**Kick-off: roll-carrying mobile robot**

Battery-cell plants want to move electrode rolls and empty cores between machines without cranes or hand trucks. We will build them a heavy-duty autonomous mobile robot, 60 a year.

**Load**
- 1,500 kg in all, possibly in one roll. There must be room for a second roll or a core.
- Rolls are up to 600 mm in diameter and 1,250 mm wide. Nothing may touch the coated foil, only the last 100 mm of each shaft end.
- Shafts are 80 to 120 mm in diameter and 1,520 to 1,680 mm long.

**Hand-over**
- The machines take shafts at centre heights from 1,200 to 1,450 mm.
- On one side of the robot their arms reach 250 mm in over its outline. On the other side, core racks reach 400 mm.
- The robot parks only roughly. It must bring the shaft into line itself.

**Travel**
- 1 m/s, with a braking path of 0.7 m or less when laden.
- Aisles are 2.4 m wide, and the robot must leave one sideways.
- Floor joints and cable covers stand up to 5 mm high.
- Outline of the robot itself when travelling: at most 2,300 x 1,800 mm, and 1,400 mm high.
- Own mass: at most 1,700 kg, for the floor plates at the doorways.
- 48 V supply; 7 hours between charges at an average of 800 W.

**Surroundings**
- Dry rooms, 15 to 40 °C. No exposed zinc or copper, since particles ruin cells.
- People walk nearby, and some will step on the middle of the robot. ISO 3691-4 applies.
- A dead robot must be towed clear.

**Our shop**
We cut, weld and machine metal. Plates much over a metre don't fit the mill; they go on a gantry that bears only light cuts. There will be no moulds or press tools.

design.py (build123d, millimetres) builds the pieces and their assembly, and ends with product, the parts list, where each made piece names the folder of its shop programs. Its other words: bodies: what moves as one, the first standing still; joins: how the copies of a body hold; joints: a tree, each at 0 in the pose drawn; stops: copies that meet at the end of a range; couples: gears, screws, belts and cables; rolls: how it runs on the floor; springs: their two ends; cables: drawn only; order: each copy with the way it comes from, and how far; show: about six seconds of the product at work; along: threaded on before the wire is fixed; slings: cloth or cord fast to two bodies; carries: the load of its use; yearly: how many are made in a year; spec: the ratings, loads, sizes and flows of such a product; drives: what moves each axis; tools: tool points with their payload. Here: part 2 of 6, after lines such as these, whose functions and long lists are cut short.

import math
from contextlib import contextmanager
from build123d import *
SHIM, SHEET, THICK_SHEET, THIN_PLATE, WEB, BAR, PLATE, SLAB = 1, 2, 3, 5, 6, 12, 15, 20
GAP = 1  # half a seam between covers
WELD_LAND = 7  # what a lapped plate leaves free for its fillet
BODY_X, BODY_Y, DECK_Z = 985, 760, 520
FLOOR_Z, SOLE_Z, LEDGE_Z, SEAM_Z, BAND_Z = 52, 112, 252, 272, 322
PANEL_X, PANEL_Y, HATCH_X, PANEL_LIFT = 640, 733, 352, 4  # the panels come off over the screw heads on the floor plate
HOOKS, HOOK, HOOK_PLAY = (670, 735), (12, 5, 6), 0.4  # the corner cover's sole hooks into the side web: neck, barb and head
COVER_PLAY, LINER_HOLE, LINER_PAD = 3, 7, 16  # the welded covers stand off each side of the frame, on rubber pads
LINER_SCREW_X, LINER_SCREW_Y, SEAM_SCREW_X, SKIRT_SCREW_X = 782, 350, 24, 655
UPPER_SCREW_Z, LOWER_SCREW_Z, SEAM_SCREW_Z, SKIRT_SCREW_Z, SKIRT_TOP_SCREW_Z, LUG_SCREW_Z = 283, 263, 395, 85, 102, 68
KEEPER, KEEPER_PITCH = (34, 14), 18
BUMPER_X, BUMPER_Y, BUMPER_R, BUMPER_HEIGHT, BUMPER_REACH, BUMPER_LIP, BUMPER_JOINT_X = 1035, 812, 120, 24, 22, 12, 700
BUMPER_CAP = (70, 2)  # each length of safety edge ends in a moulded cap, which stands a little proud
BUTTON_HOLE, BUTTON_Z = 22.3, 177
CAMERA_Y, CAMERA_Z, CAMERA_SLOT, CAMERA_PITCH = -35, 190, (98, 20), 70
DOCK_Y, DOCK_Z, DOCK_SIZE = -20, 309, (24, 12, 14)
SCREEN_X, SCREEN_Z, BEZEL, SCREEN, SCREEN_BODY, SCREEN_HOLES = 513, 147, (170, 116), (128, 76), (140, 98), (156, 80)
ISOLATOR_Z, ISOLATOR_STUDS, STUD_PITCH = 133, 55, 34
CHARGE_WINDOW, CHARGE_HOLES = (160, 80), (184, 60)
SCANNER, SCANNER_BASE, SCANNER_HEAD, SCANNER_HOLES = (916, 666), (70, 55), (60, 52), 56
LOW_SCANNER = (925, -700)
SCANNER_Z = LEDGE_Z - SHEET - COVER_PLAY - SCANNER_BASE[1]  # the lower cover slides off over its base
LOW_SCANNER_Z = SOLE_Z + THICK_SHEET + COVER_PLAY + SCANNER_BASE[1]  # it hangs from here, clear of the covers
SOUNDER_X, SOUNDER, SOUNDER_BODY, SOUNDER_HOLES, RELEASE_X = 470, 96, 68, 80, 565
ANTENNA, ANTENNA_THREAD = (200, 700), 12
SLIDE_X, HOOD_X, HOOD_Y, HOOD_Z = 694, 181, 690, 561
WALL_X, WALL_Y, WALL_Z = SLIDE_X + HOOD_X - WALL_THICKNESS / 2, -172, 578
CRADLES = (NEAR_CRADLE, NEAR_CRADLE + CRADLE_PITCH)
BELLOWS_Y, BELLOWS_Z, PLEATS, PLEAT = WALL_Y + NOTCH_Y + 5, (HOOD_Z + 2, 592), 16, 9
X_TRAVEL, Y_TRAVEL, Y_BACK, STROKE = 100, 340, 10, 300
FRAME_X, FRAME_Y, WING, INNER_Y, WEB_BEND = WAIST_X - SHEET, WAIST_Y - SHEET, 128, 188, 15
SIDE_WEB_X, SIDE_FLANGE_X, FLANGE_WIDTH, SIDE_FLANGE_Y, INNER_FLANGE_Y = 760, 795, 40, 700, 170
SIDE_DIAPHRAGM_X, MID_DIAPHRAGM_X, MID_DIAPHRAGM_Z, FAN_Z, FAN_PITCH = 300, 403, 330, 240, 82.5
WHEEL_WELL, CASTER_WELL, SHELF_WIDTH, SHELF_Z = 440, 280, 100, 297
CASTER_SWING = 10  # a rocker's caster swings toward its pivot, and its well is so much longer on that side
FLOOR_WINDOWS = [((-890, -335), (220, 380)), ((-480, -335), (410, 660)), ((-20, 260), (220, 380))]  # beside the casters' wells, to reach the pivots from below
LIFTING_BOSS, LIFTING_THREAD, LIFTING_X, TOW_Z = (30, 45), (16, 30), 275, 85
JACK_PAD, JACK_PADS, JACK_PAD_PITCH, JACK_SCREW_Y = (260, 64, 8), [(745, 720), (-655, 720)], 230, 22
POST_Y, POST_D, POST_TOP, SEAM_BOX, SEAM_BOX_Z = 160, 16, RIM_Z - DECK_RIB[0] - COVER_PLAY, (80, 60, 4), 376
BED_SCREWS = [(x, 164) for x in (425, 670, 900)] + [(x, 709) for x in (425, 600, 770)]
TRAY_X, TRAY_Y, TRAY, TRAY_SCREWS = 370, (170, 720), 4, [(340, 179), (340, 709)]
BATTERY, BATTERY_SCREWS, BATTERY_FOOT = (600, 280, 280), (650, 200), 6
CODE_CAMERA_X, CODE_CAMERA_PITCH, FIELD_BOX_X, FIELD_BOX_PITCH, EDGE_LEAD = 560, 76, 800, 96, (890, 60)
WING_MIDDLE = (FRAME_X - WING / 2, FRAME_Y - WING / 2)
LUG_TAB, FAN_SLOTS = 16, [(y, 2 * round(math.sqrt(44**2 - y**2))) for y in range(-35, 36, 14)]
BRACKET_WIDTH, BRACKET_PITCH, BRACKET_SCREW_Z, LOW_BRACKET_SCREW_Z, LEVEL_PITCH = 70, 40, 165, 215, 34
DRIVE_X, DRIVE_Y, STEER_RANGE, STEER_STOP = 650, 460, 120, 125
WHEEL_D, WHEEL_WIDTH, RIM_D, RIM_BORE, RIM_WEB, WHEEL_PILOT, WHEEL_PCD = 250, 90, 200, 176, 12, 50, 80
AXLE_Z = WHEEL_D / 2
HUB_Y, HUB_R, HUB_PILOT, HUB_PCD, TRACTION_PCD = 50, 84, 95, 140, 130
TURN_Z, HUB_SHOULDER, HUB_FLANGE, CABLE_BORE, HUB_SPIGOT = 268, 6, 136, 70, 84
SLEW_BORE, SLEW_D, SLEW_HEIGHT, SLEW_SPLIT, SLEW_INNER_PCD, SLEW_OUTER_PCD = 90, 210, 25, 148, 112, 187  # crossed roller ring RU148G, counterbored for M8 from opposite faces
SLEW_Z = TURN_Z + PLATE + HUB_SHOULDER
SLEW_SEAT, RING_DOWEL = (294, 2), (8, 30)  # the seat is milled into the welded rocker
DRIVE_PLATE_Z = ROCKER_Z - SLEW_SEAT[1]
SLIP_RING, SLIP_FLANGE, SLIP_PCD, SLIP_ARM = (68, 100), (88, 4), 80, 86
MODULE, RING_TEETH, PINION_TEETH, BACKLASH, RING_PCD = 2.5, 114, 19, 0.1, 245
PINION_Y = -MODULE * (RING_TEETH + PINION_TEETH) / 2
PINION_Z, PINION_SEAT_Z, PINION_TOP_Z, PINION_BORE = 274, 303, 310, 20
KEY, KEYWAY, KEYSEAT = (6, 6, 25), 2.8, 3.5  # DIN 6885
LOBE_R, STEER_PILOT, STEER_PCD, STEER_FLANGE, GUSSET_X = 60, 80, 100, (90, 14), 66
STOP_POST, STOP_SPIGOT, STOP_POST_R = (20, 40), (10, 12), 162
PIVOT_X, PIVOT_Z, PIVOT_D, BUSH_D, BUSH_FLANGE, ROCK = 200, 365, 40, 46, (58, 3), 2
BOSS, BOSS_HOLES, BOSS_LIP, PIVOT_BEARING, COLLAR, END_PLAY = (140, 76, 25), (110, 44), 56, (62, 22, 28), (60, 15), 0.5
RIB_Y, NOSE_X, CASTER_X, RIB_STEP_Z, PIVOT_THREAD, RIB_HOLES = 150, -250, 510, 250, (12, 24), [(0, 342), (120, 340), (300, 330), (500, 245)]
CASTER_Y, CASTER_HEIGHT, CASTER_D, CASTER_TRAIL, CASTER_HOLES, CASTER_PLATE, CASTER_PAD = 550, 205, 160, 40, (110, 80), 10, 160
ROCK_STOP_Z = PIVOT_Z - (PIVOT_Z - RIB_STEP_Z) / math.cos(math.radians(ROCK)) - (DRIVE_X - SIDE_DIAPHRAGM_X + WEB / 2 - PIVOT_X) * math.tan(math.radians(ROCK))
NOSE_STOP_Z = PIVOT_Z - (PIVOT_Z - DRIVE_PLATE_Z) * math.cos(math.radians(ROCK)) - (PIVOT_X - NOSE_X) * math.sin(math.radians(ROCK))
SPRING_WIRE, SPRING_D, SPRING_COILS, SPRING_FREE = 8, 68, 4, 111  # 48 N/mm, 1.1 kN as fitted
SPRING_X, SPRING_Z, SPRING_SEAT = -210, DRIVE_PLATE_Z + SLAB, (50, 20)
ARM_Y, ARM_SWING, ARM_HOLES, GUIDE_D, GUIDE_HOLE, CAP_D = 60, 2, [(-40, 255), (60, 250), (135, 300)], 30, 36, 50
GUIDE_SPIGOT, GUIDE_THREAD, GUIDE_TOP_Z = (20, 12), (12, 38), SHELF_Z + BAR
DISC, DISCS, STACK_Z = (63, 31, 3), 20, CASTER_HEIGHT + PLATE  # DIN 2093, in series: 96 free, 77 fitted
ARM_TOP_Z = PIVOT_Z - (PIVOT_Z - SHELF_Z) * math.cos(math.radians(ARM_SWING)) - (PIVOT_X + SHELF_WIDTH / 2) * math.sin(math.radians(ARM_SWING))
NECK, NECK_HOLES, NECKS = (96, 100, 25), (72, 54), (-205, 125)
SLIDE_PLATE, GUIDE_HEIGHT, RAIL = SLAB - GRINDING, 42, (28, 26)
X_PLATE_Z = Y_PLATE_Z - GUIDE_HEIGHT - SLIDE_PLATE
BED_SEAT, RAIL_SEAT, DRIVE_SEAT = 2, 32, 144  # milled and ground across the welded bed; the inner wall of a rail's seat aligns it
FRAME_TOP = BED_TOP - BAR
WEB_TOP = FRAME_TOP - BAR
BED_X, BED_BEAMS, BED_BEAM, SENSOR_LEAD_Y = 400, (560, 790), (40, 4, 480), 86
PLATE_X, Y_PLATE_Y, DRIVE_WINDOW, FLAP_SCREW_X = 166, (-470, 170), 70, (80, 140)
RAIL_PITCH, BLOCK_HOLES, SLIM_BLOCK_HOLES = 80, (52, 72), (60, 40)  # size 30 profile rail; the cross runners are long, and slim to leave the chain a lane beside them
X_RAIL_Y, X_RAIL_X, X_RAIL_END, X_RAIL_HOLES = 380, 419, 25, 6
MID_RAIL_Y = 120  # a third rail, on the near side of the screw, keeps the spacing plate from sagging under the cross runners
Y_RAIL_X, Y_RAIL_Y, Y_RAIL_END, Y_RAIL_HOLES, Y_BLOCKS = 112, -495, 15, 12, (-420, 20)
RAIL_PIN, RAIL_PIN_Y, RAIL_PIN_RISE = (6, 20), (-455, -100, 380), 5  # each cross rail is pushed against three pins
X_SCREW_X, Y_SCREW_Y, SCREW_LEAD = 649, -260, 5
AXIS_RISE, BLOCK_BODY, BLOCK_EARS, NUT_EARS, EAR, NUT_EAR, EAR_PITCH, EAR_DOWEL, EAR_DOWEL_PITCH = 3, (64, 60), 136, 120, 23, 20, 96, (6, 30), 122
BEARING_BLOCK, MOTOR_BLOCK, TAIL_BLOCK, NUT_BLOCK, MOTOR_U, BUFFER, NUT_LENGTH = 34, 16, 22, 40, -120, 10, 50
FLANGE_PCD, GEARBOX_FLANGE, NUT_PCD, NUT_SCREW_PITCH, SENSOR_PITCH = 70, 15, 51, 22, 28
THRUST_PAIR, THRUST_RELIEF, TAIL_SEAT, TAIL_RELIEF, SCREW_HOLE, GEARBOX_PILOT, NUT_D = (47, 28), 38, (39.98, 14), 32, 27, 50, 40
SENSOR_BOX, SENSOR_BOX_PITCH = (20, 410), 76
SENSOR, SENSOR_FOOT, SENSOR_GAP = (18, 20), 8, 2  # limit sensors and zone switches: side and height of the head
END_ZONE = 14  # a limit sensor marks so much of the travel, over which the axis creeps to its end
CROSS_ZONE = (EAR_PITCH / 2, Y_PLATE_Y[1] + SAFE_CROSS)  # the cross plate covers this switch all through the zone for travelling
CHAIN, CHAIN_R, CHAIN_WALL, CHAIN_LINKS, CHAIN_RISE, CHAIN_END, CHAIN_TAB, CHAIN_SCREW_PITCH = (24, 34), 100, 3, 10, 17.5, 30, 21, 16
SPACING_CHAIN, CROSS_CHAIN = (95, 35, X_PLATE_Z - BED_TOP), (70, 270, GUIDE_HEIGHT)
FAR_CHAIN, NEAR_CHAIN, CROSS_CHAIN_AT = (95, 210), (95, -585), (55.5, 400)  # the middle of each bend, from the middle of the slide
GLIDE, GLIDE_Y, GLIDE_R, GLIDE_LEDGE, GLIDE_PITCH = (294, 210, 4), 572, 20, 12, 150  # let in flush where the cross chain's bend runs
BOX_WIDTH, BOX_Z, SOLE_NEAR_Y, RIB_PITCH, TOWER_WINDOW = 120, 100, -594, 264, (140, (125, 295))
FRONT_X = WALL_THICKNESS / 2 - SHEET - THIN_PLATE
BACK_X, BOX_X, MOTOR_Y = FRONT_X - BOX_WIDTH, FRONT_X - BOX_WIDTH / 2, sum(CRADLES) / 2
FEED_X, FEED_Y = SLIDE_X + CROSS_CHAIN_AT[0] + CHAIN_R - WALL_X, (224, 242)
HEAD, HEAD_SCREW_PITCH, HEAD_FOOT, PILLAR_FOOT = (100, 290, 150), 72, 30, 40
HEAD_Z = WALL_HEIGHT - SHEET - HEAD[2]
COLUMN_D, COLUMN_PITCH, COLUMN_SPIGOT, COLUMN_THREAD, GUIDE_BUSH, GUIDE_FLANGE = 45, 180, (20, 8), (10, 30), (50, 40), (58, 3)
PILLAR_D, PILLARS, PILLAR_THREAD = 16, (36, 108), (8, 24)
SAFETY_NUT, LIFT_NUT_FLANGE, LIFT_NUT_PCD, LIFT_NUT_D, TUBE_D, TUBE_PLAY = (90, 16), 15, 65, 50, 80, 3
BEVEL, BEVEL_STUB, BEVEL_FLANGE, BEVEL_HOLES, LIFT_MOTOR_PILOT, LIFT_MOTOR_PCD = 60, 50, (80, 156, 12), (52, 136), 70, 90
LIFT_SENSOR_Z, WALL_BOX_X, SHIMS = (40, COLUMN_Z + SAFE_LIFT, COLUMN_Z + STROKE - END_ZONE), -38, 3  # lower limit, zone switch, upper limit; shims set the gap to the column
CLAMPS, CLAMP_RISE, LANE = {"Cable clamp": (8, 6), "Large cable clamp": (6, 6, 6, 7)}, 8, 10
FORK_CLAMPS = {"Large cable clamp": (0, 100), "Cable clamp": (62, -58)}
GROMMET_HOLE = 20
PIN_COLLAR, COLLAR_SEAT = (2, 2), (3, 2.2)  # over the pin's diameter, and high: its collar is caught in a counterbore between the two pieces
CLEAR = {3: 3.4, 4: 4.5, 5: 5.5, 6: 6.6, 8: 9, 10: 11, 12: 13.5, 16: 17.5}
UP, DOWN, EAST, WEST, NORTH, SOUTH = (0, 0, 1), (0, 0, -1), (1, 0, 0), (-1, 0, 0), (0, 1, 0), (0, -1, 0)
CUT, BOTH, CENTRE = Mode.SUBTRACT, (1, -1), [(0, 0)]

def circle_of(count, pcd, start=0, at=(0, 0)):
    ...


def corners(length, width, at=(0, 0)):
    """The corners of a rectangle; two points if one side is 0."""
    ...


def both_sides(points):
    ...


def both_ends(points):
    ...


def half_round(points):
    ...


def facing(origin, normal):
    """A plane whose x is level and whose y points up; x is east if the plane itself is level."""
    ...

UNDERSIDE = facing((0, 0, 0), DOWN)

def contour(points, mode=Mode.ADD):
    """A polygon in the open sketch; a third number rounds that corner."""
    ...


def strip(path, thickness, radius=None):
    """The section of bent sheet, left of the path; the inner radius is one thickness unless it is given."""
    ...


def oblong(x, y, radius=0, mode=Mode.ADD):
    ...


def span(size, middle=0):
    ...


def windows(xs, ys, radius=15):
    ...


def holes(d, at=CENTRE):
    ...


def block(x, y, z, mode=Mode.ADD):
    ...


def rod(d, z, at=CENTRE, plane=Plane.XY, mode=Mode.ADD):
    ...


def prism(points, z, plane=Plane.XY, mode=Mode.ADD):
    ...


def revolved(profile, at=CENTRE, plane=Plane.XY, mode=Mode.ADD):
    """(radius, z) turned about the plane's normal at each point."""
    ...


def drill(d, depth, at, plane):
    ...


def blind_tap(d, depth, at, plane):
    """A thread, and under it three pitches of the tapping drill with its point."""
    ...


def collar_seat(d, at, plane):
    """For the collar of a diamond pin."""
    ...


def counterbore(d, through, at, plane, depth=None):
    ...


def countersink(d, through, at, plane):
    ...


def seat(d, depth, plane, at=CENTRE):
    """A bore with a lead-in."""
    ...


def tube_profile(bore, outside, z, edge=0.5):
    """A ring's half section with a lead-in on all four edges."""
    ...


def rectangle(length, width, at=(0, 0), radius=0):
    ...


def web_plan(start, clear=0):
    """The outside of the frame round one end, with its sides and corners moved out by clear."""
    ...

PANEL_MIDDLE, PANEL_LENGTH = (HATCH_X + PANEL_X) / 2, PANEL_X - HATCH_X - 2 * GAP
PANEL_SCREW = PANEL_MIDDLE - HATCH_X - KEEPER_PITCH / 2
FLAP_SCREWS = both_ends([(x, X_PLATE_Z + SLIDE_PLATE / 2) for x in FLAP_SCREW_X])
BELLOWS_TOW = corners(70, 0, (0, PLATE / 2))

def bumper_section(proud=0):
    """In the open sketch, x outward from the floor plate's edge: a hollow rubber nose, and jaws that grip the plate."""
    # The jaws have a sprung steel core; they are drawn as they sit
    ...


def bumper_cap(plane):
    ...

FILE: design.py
def make_end_bumper():
    x, y, start = BUMPER_X - BUMPER_REACH, BUMPER_Y - BUMPER_REACH, BUMPER_JOINT_X + BUMPER_CAP[0]
    with BuildPart() as part:
        with BuildLine():
            FilletPolyline((start, y), (x, y), (x, -y), (start, -y), radius=BUMPER_R - BUMPER_REACH)
        with BuildSketch(facing((start, y, 0), EAST)):
            bumper_section()
        sweep()
        bumper_cap(facing((BUMPER_JOINT_X, y, 0), EAST))
        bumper_cap(facing((start, -y, 0), WEST))
    return part.part


def make_scanner():
    (side, base), (d, head) = SCANNER_BASE, SCANNER_HEAD
    with BuildPart() as part:
        prism(rectangle(side, side, radius=4), (0, base))
        revolved([(0, base), (d / 2, base), (d / 2, base + 5), (d / 2 - 5, base + 6), (d / 2 - 1, base + head - 9), (d / 2, base + head - 8), (d / 2, base + head, 4), (0, base + head)])
        top, mounts = Plane.XY.offset(base), corners(SCANNER_HOLES, SCANNER_HOLES)
        counterbore(4, base, mounts[1:3], top, 30)
        drill(4, 10, mounts[::3], top)
        rod(14, (-6, 0))
    return part.part


def barrel():
    """In the open part: the M22 barrel of a 22.3 mm panel device."""
    rod(22, (-16, 0))


def make_stop_button():
    with BuildPart() as part:
        revolved([(0, 3), (15, 3), (15, 16), (13, 16), (13, 22), (20, 24), (20, 34, 4), (10, 38), (0, 38)])
        barrel()
        rod(22, (0, 3))
    return part.part


def make_stop_guard():
    with BuildPart() as part:
        with BuildSketch():
            SlotOverall(86, 46, rotation=90)
        extrude(amount=38)
        prism([(-26, 3, 4), (26, 3, 4), (37, 39), (-37, 39)], (-30, 30), Plane.YZ, CUT)
        for side in BOTH:
            prism([(side * 27, 8), (side * 27, 39), (side * 10, 39)], (-45, 45), Plane.XZ, CUT)
        drill(BUTTON_HOLE, 3, CENTRE, Plane.XY.offset(3))
    return part.part


def make_start_button():
    with BuildPart() as part:
        revolved([(0, 0), (18, 0), (18, 8), (15, 9), (15, 17, 4), (0, 18)])
        barrel()
    return part.part


def make_mode_switch():
    with BuildPart() as part:
        revolved([(0, 0), (22, 0), (22, 3), (19, 6), (13, 6), (13, 4), (0, 4)])
        block(span(5), span(22), (4, 9))
        barrel()
    return part.part


def make_contact_block():
    with BuildPart() as part:
        prism(rectangle(32, 40, radius=2), (-36, 0))
        drill(22, 18, CENTRE, Plane.XY)
    return part.part


def make_isolator_knob():
    with BuildPart() as part:
        prism(rectangle(58, 62, radius=6), (0, 10))
        revolved([(0, 10), (28, 10), (32, 14), (32, 22, 3), (0, 22)])
        barrel()
    return part.part


def make_isolator():
    with BuildPart() as part:
        prism(rectangle(80, 70, radius=6), (-75, 0))
        drill(22, 18, CENTRE, Plane.XY)
        rod(20, (40, 50), corners(0, STUD_PITCH, (-ISOLATOR_STUDS, 0)), Plane(origin=(0, 0, 0), x_dir=UP, z_dir=EAST))
    return part.part


def make_touchscreen():
    with BuildPart() as part:
        prism(rectangle(*BEZEL, radius=3), (0, 8))
        prism(rectangle(*SCREEN_BODY, radius=2), (-32, 0))
        prism(rectangle(*SCREEN, (0, 2)), (5, 8), mode=CUT)
        drill(6, 1, [(0, -46)], Plane.XY.offset(8))
        drill(4, 6.5, corners(*SCREEN_HOLES), facing((0, 0, 0), DOWN))
    return part.part


def make_screen_glass():
    with BuildPart() as part:
        block(span(SCREEN[0]), span(SCREEN[1], 2), (5, 7))
    return part.part


def make_depth_camera():
    depth = BODY_X - FRAME_X
    with BuildPart() as part:
        prism(rectangle(CAMERA_SLOT[0] + 4, 28, radius=4), (0, depth - 4))
        with BuildSketch():
            SlotOverall(*(size - 2 * COVER_PLAY for size in CAMERA_SLOT))
        extrude(amount=depth)
        drill(10, 1, corners(56, 0) + CENTRE, Plane.XY.offset(depth))
        drill(4, 10, corners(CAMERA_PITCH, 0), facing((0, 0, 0), DOWN))
    return part.part


def make_dock_sensor():
    with BuildPart() as part:
        prism(rectangle(DOCK_SIZE[0], DOCK_SIZE[2], radius=3), (0, DOCK_SIZE[1]))
        rod(8, (-12, 0))
    return part.part


def make_sounder():
    with BuildPart() as part:
        prism(rectangle(SOUNDER, SOUNDER, radius=6), (0, 8))
        prism(rectangle(SOUNDER_BODY, SOUNDER_BODY, radius=2), (-32, 0))
        for y in range(-24, 25, 8):
            block(span(56), span(4, y), (3, 8), CUT)
        drill(4, 6.5, corners(SOUNDER_HOLES, SOUNDER_HOLES), facing((0, 0, 0), DOWN))
    return part.part


def make_release_socket():
    with BuildPart() as part:
        revolved([(0, 0), (15, 0), (15, 4), (12, 4), (12, 14, 2), (0, 14)])
        barrel()
    return part.part


def make_antenna():
    with BuildPart() as part:
        revolved([(0, 0), (27, 0), (25, 20, 8), (0, 20)])
        rod(ANTENNA_THREAD, (-14, 0))
    return part.part


def make_charge_plate():
    with BuildPart() as part:
        prism(rectangle(CHARGE_HOLES[0] + 20, CHARGE_WINDOW[1] + 20, radius=6), (0, 12))
        prism(rectangle(CHARGE_WINDOW[0] - 2, CHARGE_WINDOW[1] - 2, radius=3), (-24, 0))
        for y in (-20, 20):
            prism(rectangle(140, 22, (0, y), 4), (12, 15))
        rod(20, (-34, -24), corners(0, STUD_PITCH))
        drill(5, 10, corners(*CHARGE_HOLES), facing((0, 0, 0), DOWN))
    return part.part


# ---------------------------------------------------------------- frame

BATTERY_FEET, JACK_PAD_SCREWS = corners(*BATTERY_SCREWS), corners(JACK_PAD_PITCH, 0, (0, JACK_SCREW_Y))
FIELD_BOX_SCREWS, CODE_CAMERA_SCREWS = corners(FIELD_BOX_PITCH, 0, (FIELD_BOX_X, 0)), corners(0, CODE_CAMERA_PITCH, (CODE_CAMERA_X, 0))
SHAFT_X, BAY = DRIVE_X - PIVOT_X, FRAME_Y - WEB - INNER_Y
BAY_Y = INNER_Y + BAY / 2


def clamp_screws(clamps, along_x=True):
    pitches = {piece: LANE * len(CLAMPS[piece]) + 16 for piece in clamps}
    return [p for piece, at in clamps.items() for p in (corners(0, pitches[piece], at) if along_x else corners(pitches[piece], 0, at))]


def pivot_holes():
    """In the open sketch of a web: for the bosses of the rocker and of the caster arm."""
    for x in (SHAFT_X, -SHAFT_X):
        holes(BOSS_LIP, [(x, PIVOT_Z)])
        holes(CLEAR[10], corners(*BOSS_HOLES, (x, PIVOT_Z)))


def wing(side):
    return facing((WING_MIDDLE[0], side * WING_MIDDLE[1], 0), (1, side, 0))


SCANNER_ON_WING, LOW_SCANNER_ON_WING = wing(1).to_local_coords(Vector(*SCANNER)), wing(-1).to_local_coords(Vector(*LOW_SCANNER))
LEVEL_SCREWS = corners(0, LEVEL_PITCH, (0, LOW_BRACKET_SCREW_Z))


def make_floor_plate():
    with BuildPart() as part:
        with BuildSketch():
            RectangleRounded(2 * (BUMPER_X - BUMPER_REACH), 2 * (BUMPER_Y - BUMPER_REACH), BUMPER_R - BUMPER_REACH)
            holes(WHEEL_WELL, half_round([(DRIVE_X, DRIVE_Y)]))
            holes(CASTER_WELL, half_round([(-DRIVE_X, CASTER_Y)]))
            with Locations(*half_round([(DRIVE_X - CASTER_X + CASTER_SWING / 2, CASTER_Y)])):
                SlotOverall(CASTER_WELL + CASTER_SWING, CASTER_WELL, mode=CUT)
            for x, y in FLOOR_WINDOWS:
                for end in BOTH:
                    oblong([end * u for u in x], [end * v for v in y], 30, CUT)
            holes(50, half_round([(CODE_CAMERA_X, 0)]))
            holes(GROMMET_HOLE, half_round([EDGE_LEAD]))
            for x, y in corners(2 * HATCH_X, 2 * (PANEL_Y - SHEET) - WEB):
                oblong(span(LUG_TAB + 0.4, x), span(WEB + 0.4, y), mode=CUT)
            holes(6, BATTERY_FEET)
            holes(CLEAR[6], half_round([(x + u, y + v) for x, y in JACK_PADS for u, v in JACK_PAD_SCREWS]))
            holes(5, half_round(FIELD_BOX_SCREWS + CODE_CAMERA_SCREWS))
        extrude(amount=WEB)
    return part.part


def make_side_web():
    with BuildPart() as part:
        with BuildSketch():
            oblong(span(2 * SIDE_WEB_X), (FLOOR_Z, WEB_TOP))
            windows([span(520), span(180, SCREEN_X), span(160, -420)], [(85, 225)])
            windows([(-230, -80), (80, 230), (545, 720)], [(330, 380)])
            pivot_holes()
            for x in HOOKS:
                oblong((-x - HOOK[0] / 2 - HOOK[1] - 2 * HOOK_PLAY, -x + HOOK[0] / 2 + HOOK_PLAY), (SOLE_Z, SOLE_Z + WEB), mode=CUT)
            holes(CLEAR[8], [(0, DOCK_Z)])
            holes(5, both_ends([(SEAM_SCREW_X, UPPER_SCREW_Z), (SKIRT_SCREW_X, SKIRT_SCREW_Z), (PANEL_MIDDLE + PANEL_SCREW, LOWER_SCREW_Z), *corners(KEEPER_PITCH, 0, (HATCH_X, LOWER_SCREW_Z))]))
        extrude(amount=WEB)
    return part.part


def make_inner_web():
    with BuildPart() as part:
        with BuildSketch():
            oblong(span(2 * (FRAME_X - WEB)), (FLOOR_Z, WEB_TOP))
            windows([(-260, -30), (30, 260)], [(100, 350)], 30)
            windows([(560, 870)], [(100, 350)], 30)
            windows([(-870, -460)], [(100, 260)], 30)
            pivot_holes()
        extrude(amount=WEB)
    return part.part


def make_end_web():
    face = facing((FRAME_X, 0, 0), EAST)
    with BuildPart() as part:
        with BuildSketch(Plane.XY.offset(FLOOR_Z)):
            strip(web_plan(SIDE_WEB_X), WEB, WEB_BEND)
        extrude(amount=WEB_TOP - FLOOR_Z)
        with BuildSketch(face):
            for y in ((-530, -220), (220, 400)):
                oblong(y, (130, 245), 12)
            for y in ((-165, -100), (30, 165)):  # a hand reaches the field box here
                oblong(y, (115, 290), 12)
            for y in ((-530, -220), (-150, 150), (220, 530)):
                oblong(y, (335, 380), 12)
            with Locations((CAMERA_Y, CAMERA_Z)):
                Circle(10)
        extrude(amount=-WEB, mode=CUT)
        drill(CLEAR[4], WEB, corners(CAMERA_PITCH, 0, (CAMERA_Y, CAMERA_Z)), face)
        drill(CLEAR[8], WEB, [(DOCK_Y, DOCK_Z)], face)
        drill(CLEAR[LIFTING_THREAD[0]], WEB, [(0, TOW_Z)], face)
        drill(5, WEB, both_ends([(LINER_SCREW_Y, z) for z in (SKIRT_TOP_SCREW_Z, LOWER_SCREW_Z, UPPER_SCREW_Z)]), face)
        drill(6, WEB, corners(BRACKET_PITCH, 0, (SCANNER_ON_WING.X, BRACKET_SCREW_Z)), wing(1))
        drill(6, WEB, corners(BRACKET_PITCH, 0, (LOW_SCANNER_ON_WING.X, LOW_BRACKET_SCREW_Z)), wing(-1))
        for side in BOTH:
            drill(5, WEB, [(-side * LINER_SCREW_X, z) for z in (SKIRT_TOP_SCREW_Z, LOWER_SCREW_Z, UPPER_SCREW_Z)], facing((0, side * FRAME_Y, 0), (0, side, 0)))
    return part.part


def flange(length, tapped):
    """In the open part: flat bar along x, with holes (thread, x, y)."""
    block(span(length), span(FLANGE_WIDTH), (0, BAR))
    for d, x, y in tapped:
        drill(d, BAR, both_ends([(x, y)]), Plane.XY.offset(BAR))


def make_side_flange():
    with BuildPart() as part:
        flange(2 * SIDE_FLANGE_X, [(d, x, y - SIDE_FLANGE_Y) for d, at in ((8, BED_SCREWS[3:]), (6, TRAY_SCREWS[1:])) for x, y in at])
    return part.part


def make_inner_flange():
    with BuildPart() as part:
        flange(2 * (FRAME_X - WEB), [(d, x, y - INNER_FLANGE_Y) for d, at in ((8, BED_SCREWS[:3]), (6, TRAY_SCREWS[:1])) for x, y in at])
    return part.part


def make_side_diaphragm():
    """Its top edge stops the caster end of the rocker."""
    with BuildPart() as part:
        with BuildSketch():
            oblong(span(BAY), (FLOOR_Z, ROCK_STOP_Z))
            windows([(-210, -25), (25, 210)], [(85, 195)], 25)
        extrude(amount=WEB)
    return part.part


def make_mid_diaphragm():
    with BuildPart() as part:
        with BuildSketch():
            oblong(span(2 * (INNER_Y - WEB)), (FLOOR_Z, MID_DIAPHRAGM_Z))
            windows([span(280)], [(80, 160)])
            for y, length in FAN_SLOTS:
                with Locations((0, FAN_Z + y)):
                    SlotOverall(length, 8, mode=CUT)
            holes(4, corners(FAN_PITCH, FAN_PITCH, (0, FAN_Z)))
        extrude(amount=WEB)
    return part.part


def make_caster_shelf():
    """The arm's disc springs bear under it; it stops the arm's ribs on the way up, and the guide's cap on the way down."""
    with BuildPart() as part:
        with BuildSketch():
            Rectangle(SHELF_WIDTH, BAY)
            holes(GUIDE_HOLE, [(0, CASTER_Y - BAY_Y)])
        extrude(amount=BAR)
    return part.part


def make_shelf_rib():
    with BuildPart() as part:
        with BuildSketch():
            Rectangle(BAY, 36, align=(Align.CENTER, Align.MIN))
        extrude(amount=BAR)
    return part.part


def make_pivot_boss():
    """Holds a spherical bearing against a web, so that the two ends of a shaft needn't be bored in line."""
    with BuildPart() as part:
        with BuildSketch():
            RectangleRounded(*BOSS[:2], 8)
            holes(BOSS_LIP)
            holes(10, corners(*BOSS_HOLES))
        extrude(amount=BOSS[2])
        seat(*PIVOT_BEARING[:2], UNDERSIDE)  # GE 40 to ISO 12240
    return part.part


def make_lifting_boss():
    """For an M16 hoist ring or eye bolt: four under the mid deck to lift by, and one in the rear web to tow by."""
    d, height = LIFTING_BOSS
    with BuildPart() as part:
        rod(d, (0, height))
        blind_tap(*LIFTING_THREAD, CENTRE, Plane.XY.offset(height))
    return part.part


def make_jack_pad():
    """Under the side web at each corner, for a toe jack; the heads of its screws show on the floor plate."""
    with BuildPart() as part:
        with BuildSketch():
            RectangleRounded(*JACK_PAD[:2], 8)
            holes(6, JACK_PAD_SCREWS)
        extrude(amount=JACK_PAD[2])
    return part.part


def make_nose_stop():
    with BuildPart() as part:
        with BuildSketch():
            contour([(FRAME_X - WEB, 220), (FRAME_X - WEB, NOSE_STOP_Z), (DRIVE_X - NOSE_X - 18, NOSE_STOP_Z, 2), (DRIVE_X - NOSE_X - 18, 275, 2)])
        extrude(amount=BAR)
    return part.part


def make_panel_lug():
    with BuildPart() as part:
        with BuildSketch():
            oblong(span(KEEPER[0] + 4), (FLOOR_Z, LUG_SCREW_Z + 14))
            oblong(span(LUG_TAB), (FLOOR_Z - WEB + 1, FLOOR_Z))
            holes(5, corners(KEEPER_PITCH, 0, (0, LUG_SCREW_Z)))
        extrude(amount=WEB)
    return part.part


def box_section(length, width, height, wall):
    """In the open part: hollow section along x."""
    with BuildSketch(Plane.YZ) as section:
        RectangleRounded(width, height, 2 * wall)
        RectangleRounded(width - 2 * wall, height - 2 * wall, wall, mode=CUT)
    extrude(section.sketch, amount=length / 2, both=True)


def make_seam_bracket():
    length, side, wall = SEAM_BOX
    with BuildPart() as part:
        box_section(length, side, side, wall)
        drill(4, wall, both_ends([(SEAM_SCREW_X, SEAM_SCREW_Z - SEAM_BOX_Z)]), facing((0, side / 2, 0), NORTH))
    return part.part


def make_deck_post():
    with BuildPart() as part:
        rod(POST_D, (0, POST_TOP - FRAME_TOP))
    return part.part


def scanner_shelf(reach, top, screw_z):
    """In the open part: the threads and the plug's hole in a bracket's shelf, and the slots in its foot."""
    drill(4, THIN_PLATE, [(k * SCANNER_HOLES / 2, reach + k * SCANNER_HOLES / 2) for k in BOTH], Plane.XY.offset(top))
    drill(18, THIN_PLATE, [(0, reach)], Plane.XY.offset(top))
    with BuildSketch(facing((0, THIN_PLATE, 0), NORTH)) as slots, Locations(*corners(BRACKET_PITCH, 0, (0, screw_z))):
        SlotOverall(CLEAR[6] + 2, CLEAR[6], rotation=90)  # to level the scan plane
    extrude(slots.sketch, amount=THIN_PLATE, dir=SOUTH, mode=CUT)


def make_scanner_bracket():
    """From the wing's face (y = 0) outward to the scanner."""
    reach = SCANNER_ON_WING.Z
    with BuildPart() as part:
        with BuildSketch(Plane.YZ):
            strip([(reach + 35, SCANNER_Z), (0, SCANNER_Z), (0, BRACKET_SCREW_Z - 15)], THIN_PLATE, 8)
        extrude(amount=BRACKET_WIDTH / 2, both=True)
        prism([(-36, reach + 10), (-10, reach + 36), (-36, reach + 36)], (SCANNER_Z - THIN_PLATE, SCANNER_Z), mode=CUT)
        scanner_shelf(reach, SCANNER_Z, BRACKET_SCREW_Z)
    return part.part


def make_low_scanner_bracket():
    """The scanner hangs under it. The slots level it from side to side, and two set screws that bear on the wing tilt it up or down."""
    reach = LOW_SCANNER_ON_WING.Z
    with BuildPart() as part:
        with BuildSketch(Plane.YZ):
            strip([(0, LOW_BRACKET_SCREW_Z + LEVEL_PITCH / 2 + 10), (0, LOW_SCANNER_Z), (reach + SCANNER_BASE[0] / 2, LOW_SCANNER_Z)], THIN_PLATE, 8)
        extrude(amount=BRACKET_WIDTH / 2, both=True)
        scanner_shelf(reach, LOW_SCANNER_Z + THIN_PLATE, LOW_BRACKET_SCREW_Z)
        drill(6, THIN_PLATE, LEVEL_SCREWS, facing((0, THIN_PLATE, 0), NORTH))
    return part.part


# ---------------------------------------------------------------- rocker and steered drive

STOP_POST_ANGLE = math.radians(STEER_STOP) + math.asin((LOBE_R + STOP_POST[0] / 2) / STOP_POST_R)
STOP_POSTS = both_ends([(STOP_POST_R * math.sin(STOP_POST_ANGLE), -STOP_POST_R * math.cos(STOP_POST_ANGLE))])

SLEW_INNER, SLEW_OUTER, RING_SCREWS = circle_of(12, SLEW_INNER_PCD), circle_of(12, SLEW_OUTER_PCD, 15), circle_of(6, RING_PCD)
STEER_SCREWS, HUB_SCREWS, TRACTION_SCREWS, WHEEL_SCREWS = circle_of(4, STEER_PCD, 45), circle_of(4, HUB_PCD), circle_of(4, TRACTION_PCD, 45), circle_of(5, WHEEL_PCD, 90)
RING_DOWELS, SLIP_SCREWS, DRIVE_PLATE_HOLES = circle_of(2, RING_PCD, 30), circle_of(3, SLIP_PCD, 60), [(SPRING_X, 0), (135, -120), (135, 120)]
BEARING_OVER = (PIVOT_BEARING[2] - PIVOT_BEARING[1]) / 2
SHAFT_END_Y = FRAME_Y - WEB + BEARING_OVER
SHAFT_LENGTH = SHAFT_END_Y - INNER_Y + WEB + 2
BUSH_OUT = PLATE + BUSH_FLANGE[1] + END_PLAY
SLEEVE_BORE, SLEEVE_LENGTH = PIVOT_D + 0.5, SHAFT_END_Y - PIVOT_BEARING[2] - (DRIVE_Y + RIB_Y + BUSH_OUT)


def make_rocker_rib():
    with BuildPart() as part:
        with BuildSketch():
            end, top = CASTER_X + CASTER_PAD / 2, PIVOT_Z + 38
            below = [(-150, DRIVE_PLATE_Z), (PIVOT_X + 10, DRIVE_PLATE_Z, 30), (320, RIB_STEP_Z, 30), (375, RIB_STEP_Z, 20), (425, CASTER_HEIGHT, 20), (end, CASTER_HEIGHT)]
            contour(below + [(end, 240, 10), (PIVOT_X + 50, top, 30), (PIVOT_X - 35, top, 30), (120, 368, 30), (-150, 348, 10)])
            holes(BUSH_D, [(PIVOT_X, PIVOT_Z)])
            holes(CLEAR[6], RIB_HOLES)  # to clamp it for boring, and to hang it for coating
        extrude(amount=PLATE)
    return part.part


def make_drive_plate():
    with BuildPart() as part:
        with BuildSketch():
            half = [(NOSE_X, 30, 5), (-150, 110), (-150, RIB_Y), (160, RIB_Y)]
            contour(half + [(x, -y, *r) for x, y, *r in half[::-1]])
            holes(SLEW_SPLIT + 4)
            holes(8, SLEW_OUTER)
            holes(CLEAR[8], RING_SCREWS)
            holes(RING_DOWEL[0], RING_DOWELS)
            holes(4, [(SLIP_ARM, 0)])
            holes(STOP_SPIGOT[0], STOP_POSTS)
            holes(CLEAR[6], DRIVE_PLATE_HOLES)  # to clamp it for milling
        extrude(amount=SLAB)
        drill(*SLEW_SEAT, CENTRE, UNDERSIDE)
        rod(RING_DOWEL[0] + COLLAR_SEAT[0], (0, SLEW_SEAT[1] + COLLAR_SEAT[1]), RING_DOWELS[1:], mode=CUT)
    return part.part


STOP_SPIGOT_D = STOP_SPIGOT[0] - 0.1


def make_steering_stop():
    """Hangs from the drive plate, and meets the lobe of the turn plate; it bears the drive's peak torque."""
    (d, length), r, top = STOP_POST, STOP_SPIGOT_D / 2, STOP_SPIGOT[1]
    with BuildPart() as part:
        revolved([(0, -length), (d / 2 - 1, -length), (d / 2, 1 - length), (d / 2, 0), (r, 0), (r, top - 1), (r - 1, top), (0, top)])
    return part.part


def make_caster_pad():
    with BuildPart() as part:
        with BuildSketch():
            Rectangle(CASTER_PAD, 2 * RIB_Y)
            windows([span(100)], [(20, 125)])
            holes(12, corners(*CASTER_HOLES, (0, DRIVE_Y - CASTER_Y)))
        extrude(amount=PLATE)
    return part.part


def make_arm_rib():
    with BuildPart() as part:
        with BuildSketch():
            end, side, top = -CASTER_PAD / 2, PIVOT_X + 38, PIVOT_Z + 38
            contour([(end, CASTER_HEIGHT), (95, CASTER_HEIGHT, 30), (side, PIVOT_Z - 25, 30), (side, top, 30), (PIVOT_X - 30, top, 30), (70, ARM_TOP_Z, 20), (end, ARM_TOP_Z, 10)])
            holes(BUSH_D, [(PIVOT_X, PIVOT_Z)])
            holes(CLEAR[6], ARM_HOLES)  # to clamp it for boring, and to hang it for coating
        extrude(amount=PLATE)
    return part.part


def make_arm_pad():
    with BuildPart() as part:
        with BuildSketch():
            Rectangle(CASTER_PAD, 2 * ARM_Y)
            holes(12, corners(*CASTER_HOLES))
            holes(GUIDE_SPIGOT[0])
        extrude(amount=PLATE)
    return part.part


GUIDE_SPIGOT_D = GUIDE_SPIGOT[0] - 0.1


def make_spring_guide():
    """Its spigot is plug welded in the arm pad. The long screw in its top draws the disc springs up to their preload."""
    r, R, low, top = GUIDE_SPIGOT_D / 2, GUIDE_D / 2, -GUIDE_SPIGOT[1], GUIDE_TOP_Z - STACK_Z
    with BuildPart() as part:
        revolved([(0, low), (r - 1, low), (r, low + 1), (r, 0), (R, 0), (R, top - 1), (R - 1, top), (0, top)])
        blind_tap(*GUIDE_THREAD, CENTRE, Plane.XY.offset(top))
    return part.part


def make_disc_spring_stack():
    """Pairs of discs that meet at their bores; they are drawn as one"""
    (outside, bore, thickness), pitch = DISC, (SHELF_Z - STACK_Z) / DISCS
    r, R, cone = bore / 2, outside / 2, pitch - thickness
    with BuildPart() as part:
        revolved(tube_profile(bore, outside, (0, DISCS * pitch), 0.1))
        for k in range(DISCS + 1):
            mouth, root = (R, r + 2) if k % 2 else (r, R - 2)
            revolved([(mouth, k * pitch - cone), (mouth, k * pitch + cone), (root, k * pitch)], mode=CUT)
    return part.part


def make_rocker_spring():
    return ring(SPRING_D - 2 * SPRING_WIRE, SPRING_D, FRAME_TOP - SPRING_Z)


def make_spring_seat():
    """Stands in each end of the rocker's spring; it is welded on through its hole."""
    with BuildPart() as part:
        with BuildSketch():
            Circle(SPRING_SEAT[0] / 2)
            holes(SPRING_SEAT[1])
        extrude(amount=BAR)
    return part.part


def make_pivot_shaft():
    r, edge = (PIVOT_D - 0.06) / 2, 1.5
    with BuildPart() as part:
        revolved([(0, 0), (r - edge, 0), (r, edge), (r, SHAFT_LENGTH - edge), (r - edge, SHAFT_LENGTH), (0, SHAFT_LENGTH)])
        blind_tap(*PIVOT_THREAD, CENTRE, UNDERSIDE)
    return part.part


def make_pivot_sleeve():
    with BuildPart() as part:
        revolved(tube_profile(SLEEVE_BORE, CAP_D, (0, SLEEVE_LENGTH)))
    return part.part


def make_pivot_cap():
    with BuildPart() as part:
        with BuildSketch():
            Circle(CAP_D / 2)
            holes(CLEAR[12])
        extrude(amount=WEB)
    return part.part


def make_turn_plate():
    with BuildPart() as part:
        with BuildSketch():
            oblong(span(200), (-80, 125), 35)
            oblong(span(2 * LOBE_R), (PINION_Y, 0))
            with Locations((0, PINION_Y)):
                Circle(LOBE_R)
            holes(HUB_SPIGOT)
            holes(8, SLEW_INNER)
            holes(4, clamp_screws(FORK_CLAMPS, False))
            holes(STEER_PILOT, [(0, PINION_Y)])
            holes(6, [(x, y + PINION_Y) for x, y in STEER_SCREWS])
        extrude(amount=PLATE)
    return part.part


def make_hub_plate():
    with BuildPart() as part:
        with BuildSketch():
            Circle(HUB_R)
            oblong(span(2 * HUB_R), (0, TURN_Z - AXLE_Z))
            oblong(span(48), span(40, TURN_Z - AXLE_Z), 8, CUT)  # for the motor cables
            holes(HUB_PILOT)
            holes(CLEAR[10], HUB_SCREWS)
            holes(8, TRACTION_SCREWS)
        extrude(amount=SLAB)
    return part.part


def make_fork_gusset():
    y = HUB_Y + SLAB
    with BuildPart() as part:
        with BuildSketch():
            contour([(y, TURN_Z), (y, 200), (y + 8, 200), (y + 45, TURN_Z - 8), (y + 45, TURN_Z)])
        extrude(amount=BAR)
    return part.part


HUB_SEATS, HUB_SEAT_LENGTHS = (HUB_SPIGOT - 0.06, SLEW_BORE - 0.04), (8, 16)


def make_swivel_hub():
    """A spigot for the turn plate, a shoulder, and a spigot for the slewing ring."""
    r, low, high, rim = (d / 2 for d in (CABLE_BORE, *HUB_SEATS, HUB_FLANGE))
    a, top, b = -HUB_SEAT_LENGTHS[0], HUB_SHOULDER, HUB_SHOULDER + HUB_SEAT_LENGTHS[1]
    with BuildPart() as part:
        revolved([(r + 1, a), (low - 1, a), (low, a + 1), (low, 0), (rim, 0), (rim, top), (high, top), (high, b - 1), (high - 1, b), (r + 1, b), (r, b - 1), (r, a + 1)])
        drill(CLEAR[8], top, SLEW_INNER, Plane.XY.offset(top))
        blind_tap(4, 10, SLIP_SCREWS, Plane.XY.offset(b))
    return part.part


def gear(teeth, z):
    """In the open part: involute spur teeth, 20 degrees, with a tooth on +x."""
    pitch = MODULE * teeth / 2
    base, root, tip = pitch * math.cos(math.radians(20)), pitch - 1.25 * MODULE, pitch + MODULE
    involute = lambda r: math.sqrt((r / base) ** 2 - 1) - math.acos(base / r)
    half = lambda r: (math.pi * MODULE / 2 - BACKLASH) / (2 * pitch) + involute(pitch) - involute(max(r, base))
    start = max(root, base)
    spot = lambda k, r, side: Vector(r, 0).rotate(Axis.Z, 360 * k / teeth + side * math.degrees(half(r)))
    edges = []
    for k in range(teeth):
        for side in BOTH:
            edges.append(Edge.make_three_point_arc(*(spot(k, r, side) for r in (start, (start + tip) / 2 - 0.2, tip))))
            if root < start:
                edges.append(Edge.make_line(spot(k, root, side), spot(k, start, side)))
        edges += [Edge.make_three_point_arc(*(spot(k, tip, side) for side in (-1, 0, 1))), Edge.make_line(spot(k, root, 1), spot(k + 1, root, -1))]
    with BuildSketch(Plane.XY.offset(z[0])) as section:
        add(Face(Wire(edges)))
    extrude(section.sketch, amount=z[1] - z[0], dir=UP)


def make_ring_gear():
    with BuildPart() as part:
        gear(RING_TEETH, (0, SLEW_HEIGHT))
        revolved([(0, 0), (SLEW_D / 2 + 1, 0), (SLEW_D / 2, 1), (SLEW_D / 2, SLEW_HEIGHT - 1), (SLEW_D / 2 + 1, SLEW_HEIGHT), (0, SLEW_HEIGHT)], mode=CUT)
        drill(8, SLEW_HEIGHT, [(-y, x) for x, y in RING_SCREWS], Plane.XY.offset(SLEW_HEIGHT))
        drill(RING_DOWEL[0], SLEW_HEIGHT, [(-y, x) for x, y in RING_DOWELS], Plane.XY.offset(SLEW_HEIGHT))
    return part.part


PINION_HUB, PINION_TEETH_Z, PINION_RECESS = 36, (SLEW_Z - 2 - PINION_Z, PINION_TOP_Z - PINION_Z), 30


def make_pinion():
    top = PINION_TEETH_Z[1]
    with BuildPart() as part:
        gear(PINION_TEETH, PINION_TEETH_Z)
        rod(PINION_HUB, (0, PINION_TEETH_Z[0]))
        revolved([(0, 0), (PINION_BORE / 2 + 0.5, 0), (PINION_BORE / 2, 0.5), (PINION_BORE / 2, top), (0, top)], mode=CUT)
        drill(PINION_RECESS, PINION_TOP_Z - PINION_SEAT_Z, CENTRE, Plane.XY.offset(top))
        block((0, PINION_BORE / 2 + KEYWAY), span(KEY[0]), (0, top), CUT)
    return part.part


def make_pinion_washer():
    with BuildPart() as part:
        with BuildSketch():
            Circle(PINION_RECESS / 2 - 1)
            holes(CLEAR[6])
        extrude(amount=THICK_SHEET)
    return part.part


def make_wheel_rim():
    r, bore, pilot = RIM_D / 2, RIM_BORE / 2, WHEEL_PILOT / 2
    with BuildPart() as part:
        revolved([(pilot, 0), (r - 1, 0), (r, 1), (r, WHEEL_WIDTH - 1), (r - 1, WHEEL_WIDTH), (bore, WHEEL_WIDTH), (bore, RIM_WEB), (pilot + 1, RIM_WEB), (pilot, RIM_WEB - 1)])
        drill(CLEAR[10], RIM_WEB, WHEEL_SCREWS, Plane.XY.offset(RIM_WEB))
    return part.part


# ---------------------------------------------------------------- slides

X_RAIL_SCREWS = [(X_RAIL_END + k * RAIL_PITCH, 0) for k in range(X_RAIL_HOLES)]
Y_RAIL_SCREWS = [(Y_RAIL_END + k * RAIL_PITCH, 0) for k in range(Y_RAIL_HOLES)]
X_RAILS = (X_RAIL_Y, -MID_RAIL_Y, -X_RAIL_Y)
X_BLOCKS, Y_CARRIAGE = both_ends([(Y_RAIL_X, y) for y in X_RAILS]), both_ends([(Y_RAIL_X, y) for y in Y_BLOCKS])
X_BLOCK_SCREWS = [p for at in X_BLOCKS for p in corners(*BLOCK_HOLES, at)]
Y_BLOCK_SCREWS = [p for at in Y_CARRIAGE for p in corners(*SLIM_BLOCK_HOLES[::-1], at)]
FLANGE_SCREWS, NUT_SCREWS, CAP_SCREWS = circle_of(4, FLANGE_PCD, 45), circle_of(4, NUT_PCD, 45), corners(50, 42)
X_NUT_U, Y_NUT_U = BUFFER + X_TRAVEL, BUFFER + Y_BACK


def screw_span(travel):
    return 2 * BUFFER + NUT_LENGTH + travel


def ear_holes(travel, pitch=EAR_PITCH):
    """(along, across) for the screws or the dowels of a drive's three fixed blocks."""
    return both_sides([(u, pitch / 2) for u in (MOTOR_U + MOTOR_BLOCK / 2, -BEARING_BLOCK / 2, screw_span(travel) + TAIL_BLOCK / 2)])


def sensor_spots(travel):
    return [BUFFER + END_ZONE, BUFFER + NUT_BLOCK + travel - END_ZONE]


def sensor_screws(travel):
    return [p for u in sensor_spots(travel) for p in corners(SENSOR_PITCH, 0, (u, EAR_PITCH / 2))]


def nut_screws(u):
    return corners(NUT_SCREW_PITCH, EAR_PITCH, (u + NUT_BLOCK / 2, 0))


X_NUT_SCREWS = [(X_SCREW_X - SLIDE_X + u, v) for u, v in nut_screws(X_NUT_U)]
Y_NUT_SCREWS = [(v, Y_SCREW_Y + u) for u, v in nut_screws(Y_NUT_U)]
NECK_SCREWS = [p for y in NECKS for p in corners(*NECK_HOLES, (0, y))]
SENSOR_BOX_SCREWS, CROSS_PLATE_HOLES = corners(0, SENSOR_BOX_PITCH), corners(100, 0, (0, -450))
GLIDE_SCREWS = corners(GLIDE[0] - GLIDE_LEDGE, GLIDE_PITCH, (0, GLIDE_Y))
CROSS_ZONE_SCREWS, RISER = corners(0, SENSOR_PITCH, CROSS_ZONE), GUIDE_HEIGHT - SENSOR_GAP - SENSOR[1]
RAIL_PINS = both_ends([(Y_RAIL_X - (RAIL[0] + RAIL_PIN[0]) / 2, y) for y in RAIL_PIN_Y])
# Each chain's bend, the way it points, and 1 if its fixed strand lies to the left of that way
CHAINS = {"far": (FAR_CHAIN, EAST, 1, SPACING_CHAIN), "near": (NEAR_CHAIN, EAST, -1, SPACING_CHAIN), "cross": (CROSS_CHAIN_AT, NORTH, 1, CROSS_CHAIN)}


def tab_screws(sizes, hand, moving):
    """The two screws of a chain's end bracket, from the middle of its bend, which points to +x."""
    return corners(CHAIN_SCREW_PITCH, 0, (CHAIN_END / 2 - sizes[moving], (-1 if moving else 1) * hand * (CHAIN_R - CHAIN_TAB)))


def chain_screws(name, moving):
    (x, y), (a, b, _), hand, sizes = CHAINS[name]
    return [(x + a * u - b * v, y + b * u + a * v) for u, v in tab_screws(sizes, hand, moving)]


BED_SEATS = [span(DRIVE_SEAT)] + [sorted(side * y for y in span(RAIL_SEAT, rail_y + (RAIL_SEAT - RAIL[0]) / 2)) for rail_y in (MID_RAIL_Y, X_RAIL_Y) for side in BOTH]


def make_slide_bed():
    """It serves both ends, turned half round, so it has the seat of the middle rail on each side."""
    front = FRAME_X + 2
    with BuildPart() as part:
        with BuildSketch():
            half = [(BED_X, TRAY_Y[1], 5), (SIDE_FLANGE_X, TRAY_Y[1], 5), (front, TRAY_Y[1] + SIDE_FLANGE_X - front, 5)]
            contour(half + [(x, -y, r) for x, y, r in half[::-1]])
            oblong((BED_X - 20, X_SCREW_X + screw_span(X_TRAVEL) + TAIL_BLOCK + 8), span(DRIVE_WINDOW), 8, CUT)
            for side in BOTH:
                windows([(440, 530)], [(side * 205, side * 335), (side * 425, side * 670)])
                windows([(592, 758)], [(side * 195, side * 270), (side * 422, side * 645)])
            holes(16, [(X_SCREW_X + u, SENSOR_LEAD_Y) for u in sensor_spots(X_TRAVEL)])
            holes(CLEAR[8], both_sides(BED_SCREWS))
            holes(8, both_sides([(X_RAIL_X + u, y) for u, _ in X_RAIL_SCREWS for y in (MID_RAIL_Y, X_RAIL_Y)]) + [(X_SCREW_X + u, v) for u, v in ear_holes(X_TRAVEL)])
            holes(EAR_DOWEL[0], [(X_SCREW_X + u, v) for u, v in ear_holes(X_TRAVEL, EAR_DOWEL_PITCH)])
            holes(5, both_sides([(SLIDE_X + x, y) for name in ("far", "near") for x, y in chain_screws(name, False)]))
            holes(4, [(X_SCREW_X + u, v) for u, v in sensor_screws(X_TRAVEL)])
        extrude(amount=BAR)
        with BuildSketch(Plane.XY.offset(BAR)):
            for y in BED_SEATS:
                oblong((BED_X, front), y)
        extrude(amount=-BED_SEAT, mode=CUT)
    return part.part


def make_bed_beam():
    side, wall, length = BED_BEAM
    with BuildPart() as part:
        box_section(length, side, side, wall)
    return part.part


def make_spacing_plate():
    """Rides on the X rails and carries the Y rails; its far end, with the glide plate, is the floor of the cross chain."""
    y, top = HOOD_Y - SHEET, Plane.XY.offset(SLIDE_PLATE)
    with BuildPart() as part:
        with BuildSketch():
            RectangleRounded(2 * PLATE_X, 2 * y, 5)
            windows([span(DRIVE_WINDOW)], [(-600, 190)], 10)
            windows([span(300)], [(-664, -520)])
            windows([span(GLIDE[0] - 2 * GLIDE_LEDGE)], [span(GLIDE[1] - 2 * GLIDE_LEDGE, GLIDE_Y)], GLIDE_R - GLIDE_LEDGE)
            windows([span(120)], [(235, 315)], 10)  # the cables rise here from one chain to the next
            holes(8, both_ends([(Y_RAIL_X, Y_RAIL_Y + u) for u, _ in Y_RAIL_SCREWS]) + [(v, Y_SCREW_Y + u) for u, v in ear_holes(Y_TRAVEL)])
            holes(EAR_DOWEL[0], RAIL_PINS + [(v, Y_SCREW_Y + u) for u, v in ear_holes(Y_TRAVEL, EAR_DOWEL_PITCH)])
            holes(CLEAR[5], both_ends(chain_screws("far", True) + chain_screws("near", True)))
            holes(5, both_ends(chain_screws("cross", False)))
            holes(4, both_ends([(v, Y_SCREW_Y + u) for u, v in sensor_screws(Y_TRAVEL)] + corners(0, SENSOR_BOX_PITCH, SENSOR_BOX) + CROSS_ZONE_SCREWS) + GLIDE_SCREWS)
        extrude(amount=SLIDE_PLATE)
        prism(rectangle(*GLIDE[:2], (0, GLIDE_Y), GLIDE_R), (-GLIDE[2], 0), top, CUT)
        counterbore(10, SLIDE_PLATE, X_BLOCK_SCREWS, top)  # runners and nut find their places before these are tightened
        counterbore(8, SLIDE_PLATE, both_ends(X_NUT_SCREWS), top)
        for side in BOTH:
            blind_tap(5, 13, [(x, z - X_PLATE_Z) for x, z in FLAP_SCREWS], facing((0, side * y, 0), (0, side, 0)))
    return part.part


def make_glide_plate():
    width, length, thickness = GLIDE
    with BuildPart() as part:
        prism(rectangle(width - GAP, length - GAP, (0, GLIDE_Y), GLIDE_R), (0, thickness))
        countersink(4, thickness, GLIDE_SCREWS, Plane.XY.offset(thickness))
    return part.part


def sensor_seat(height):
    with BuildPart() as part:
        with BuildSketch():
            Rectangle(SENSOR_PITCH + 12, SENSOR[0])
            holes(CLEAR[4], corners(SENSOR_PITCH, 0))
        extrude(amount=height)
    return part.part


def make_sensor_riser():
    return sensor_seat(RISER)


def make_sensor_shim():
    return sensor_seat(SHIM)


def make_cross_plate():
    """Rides on the Y rails and carries the wall."""
    top, feed = Plane.XY.offset(SLIDE_PLATE), WALL_X - SLIDE_X + FEED_X
    with BuildPart() as part:
        with BuildSketch():
            oblong(span(2 * PLATE_X + 4), Y_PLATE_Y, 5)
            windows([(side * (feed - 11), side * (feed + 40)) for side in BOTH], [(WALL_Y + FEED_Y[0] - 12, WALL_Y + FEED_Y[1] + 30)], 8)  # cable way
            windows([(-140, -75), (75, 140)], [(-300, -125)])
            windows([(-122, -66), span(60), (66, 122)], [(85, 150)])
            holes(12, both_ends([(WALL_X - SLIDE_X + x, WALL_Y + y) for x, y in NECK_SCREWS]))
            holes(CLEAR[5], both_ends(chain_screws("cross", True)))
            holes(CLEAR[5], CROSS_PLATE_HOLES)  # to clamp it for milling
        extrude(amount=SLIDE_PLATE)
        counterbore(8, SLIDE_PLATE, Y_BLOCK_SCREWS + Y_NUT_SCREWS, top)
    return part.part


def fixed_block(thickness):
    """In the open part: a block that hangs in the plate's window by its ears, on a dowel and a diamond pin; the screw's axis is z."""
    top = Plane(origin=(0, EAR - AXIS_RISE, 0), x_dir=EAST, z_dir=NORTH)
    block(span(BLOCK_EARS), (-AXIS_RISE, EAR - AXIS_RISE), (0, thickness))
    block(span(BLOCK_BODY[0]), span(BLOCK_BODY[1]), (0, thickness))
    drill(CLEAR[8], EAR, corners(EAR_PITCH, 0, (0, -thickness / 2)), top)
    drill(EAR_DOWEL[0], EAR, corners(EAR_DOWEL_PITCH, 0, (0, -thickness / 2)), top)
    collar_seat(EAR_DOWEL[0], corners(EAR_DOWEL_PITCH, 0, (0, thickness / 2)), Plane.XZ.offset(AXIS_RISE))


def make_bearing_block():
    with BuildPart() as part:
        fixed_block(BEARING_BLOCK)
        seat(*THRUST_PAIR, UNDERSIDE)  # two 7204 bearings
        drill(THRUST_RELIEF, THRUST_PAIR[1] + 1, CENTRE, UNDERSIDE)
        drill(SCREW_HOLE, BEARING_BLOCK, CENTRE, UNDERSIDE)
        blind_tap(5, 12, CAP_SCREWS, UNDERSIDE)
    return part.part


def make_bearing_cap():
    with BuildPart() as part:
        with BuildSketch():
            RectangleRounded(66, BLOCK_BODY[1], 4)
            holes(39)
            holes(CLEAR[5], CAP_SCREWS)
        extrude(amount=THIN_PLATE)
    return part.part


def make_motor_block():
    with BuildPart() as part:
        fixed_block(MOTOR_BLOCK)
        seat(GEARBOX_PILOT, MOTOR_BLOCK, UNDERSIDE)  # 60 frame gearbox: pilot 50, bolt circle 70
        drill(5, MOTOR_BLOCK, FLANGE_SCREWS, UNDERSIDE)
    return part.part


def make_tail_block():
    with BuildPart() as part:
        fixed_block(TAIL_BLOCK)
        for d, depth in ((TAIL_RELIEF, TAIL_SEAT[1] + 1), (SCREW_HOLE, TAIL_BLOCK)):
            drill(d, depth, CENTRE, Plane.XY.offset(TAIL_BLOCK))
        seat(*TAIL_SEAT, Plane.XY.offset(TAIL_BLOCK))  # 6203
    return part.part


def make_nut_block():
    top = GUIDE_HEIGHT - AXIS_RISE
    with BuildPart() as part:
        block(span(BLOCK_BODY[0]), (-BLOCK_BODY[1] / 2, top), (0, NUT_BLOCK))
        block(span(NUT_EARS), (top - NUT_EAR, top), (0, NUT_BLOCK))
        seat(NUT_D, NUT_BLOCK, Plane.XY.offset(NUT_BLOCK))  # DIN 69051 nut, 25 x 5
        blind_tap(6, 14, NUT_SCREWS, Plane.XY.offset(NUT_BLOCK))
        drill(8, NUT_EAR, corners(EAR_PITCH, NUT_SCREW_PITCH, (0, -NUT_BLOCK / 2)), Plane(origin=(0, top, 0), x_dir=EAST, z_dir=NORTH))
    return part.part


# ---------------------------------------------------------------- wall frame and lift

SOLE_END_Y = BELLOWS_Y - WALL_Y - THICK_SHEET
WALL_RIBS = [y + side * RIB_PITCH / 2 for y in CRADLES for side in (-1, 1)]
LIFT_SENSORS = [(CRADLES[1] - COLUMN_PITCH / 2, z) for z in LIFT_SENSOR_Z]  # they see the end of a column go by
LIFT_SENSOR_WAYS = (NORTH, NORTH, EAST)  # on the back plate; the upper one lies across, close under the guide head
LIFT_SENSOR_SCREWS = [corners(SENSOR_PITCH * way[0], SENSOR_PITCH * way[1], at) for at, way in zip(LIFT_SENSORS, LIFT_SENSOR_WAYS)]
LIFT_NUT_SCREWS = [(x, y) for x, y in circle_of(8, LIFT_NUT_PCD) if abs(y) > 1]
HEAD_SCREWS, PILLAR_SPOTS = corners(HEAD_SCREW_PITCH, RIB_PITCH), corners(*PILLARS)
BEVEL_SCREWS, LIFT_MOTOR_SCREWS = corners(*BEVEL_HOLES), circle_of(4, LIFT_MOTOR_PCD, 45)
LIFT_MOTOR_Z = BOX_Z + BAR + BEVEL_FLANGE[2]


def make_wall_sole():
    with BuildPart() as part:
        with BuildSketch():
            oblong((BACK_X, FRONT_X), (SOLE_NEAR_Y, SOLE_END_Y))
            holes(CLEAR[12], NECK_SCREWS)
            with Locations((FEED_X, sum(FEED_Y) / 2 + 2)):
                SlotOverall(44, 20, rotation=90, mode=CUT)
        extrude(amount=PLATE)
        blind_tap(5, 12, BELLOWS_TOW, facing((0, SOLE_END_Y, 0), NORTH))
    return part.part


def make_neck():
    with BuildPart() as part:
        with BuildSketch():
            RectangleRounded(*NECK[:2], 5)
            holes(CLEAR[12], corners(*NECK_HOLES))
        extrude(amount=NECK[2])
    return part.part


def box_side():
    """In the open sketch: it laps on the edges of the sole, the ribs and the top bar, and is welded to them inside and out."""
    lap, top, waist = SLAB / 2 - WELD_LAND, HEAD_Z - WELD_LAND, BOX_Z + BAR - WELD_LAND
    a, b, c, d = (y + side * lap for y, side in zip(WALL_RIBS, (-1, 1, -1, 1)))
    contour([(a, WELD_LAND), (d, WELD_LAND), (d, top), (c, top), (c - 60, waist, 30), (b + 60, waist, 30), (b, top), (a, top)])
    windows([span(TOWER_WINDOW[0], y) for y in CRADLES], [TOWER_WINDOW[1]], 20)


def make_back_plate():
    with BuildPart() as part:
        with BuildSketch():
            box_side()
            holes(4, [p for pair in LIFT_SENSOR_SCREWS for p in pair])
        extrude(amount=THIN_PLATE)
    return part.part
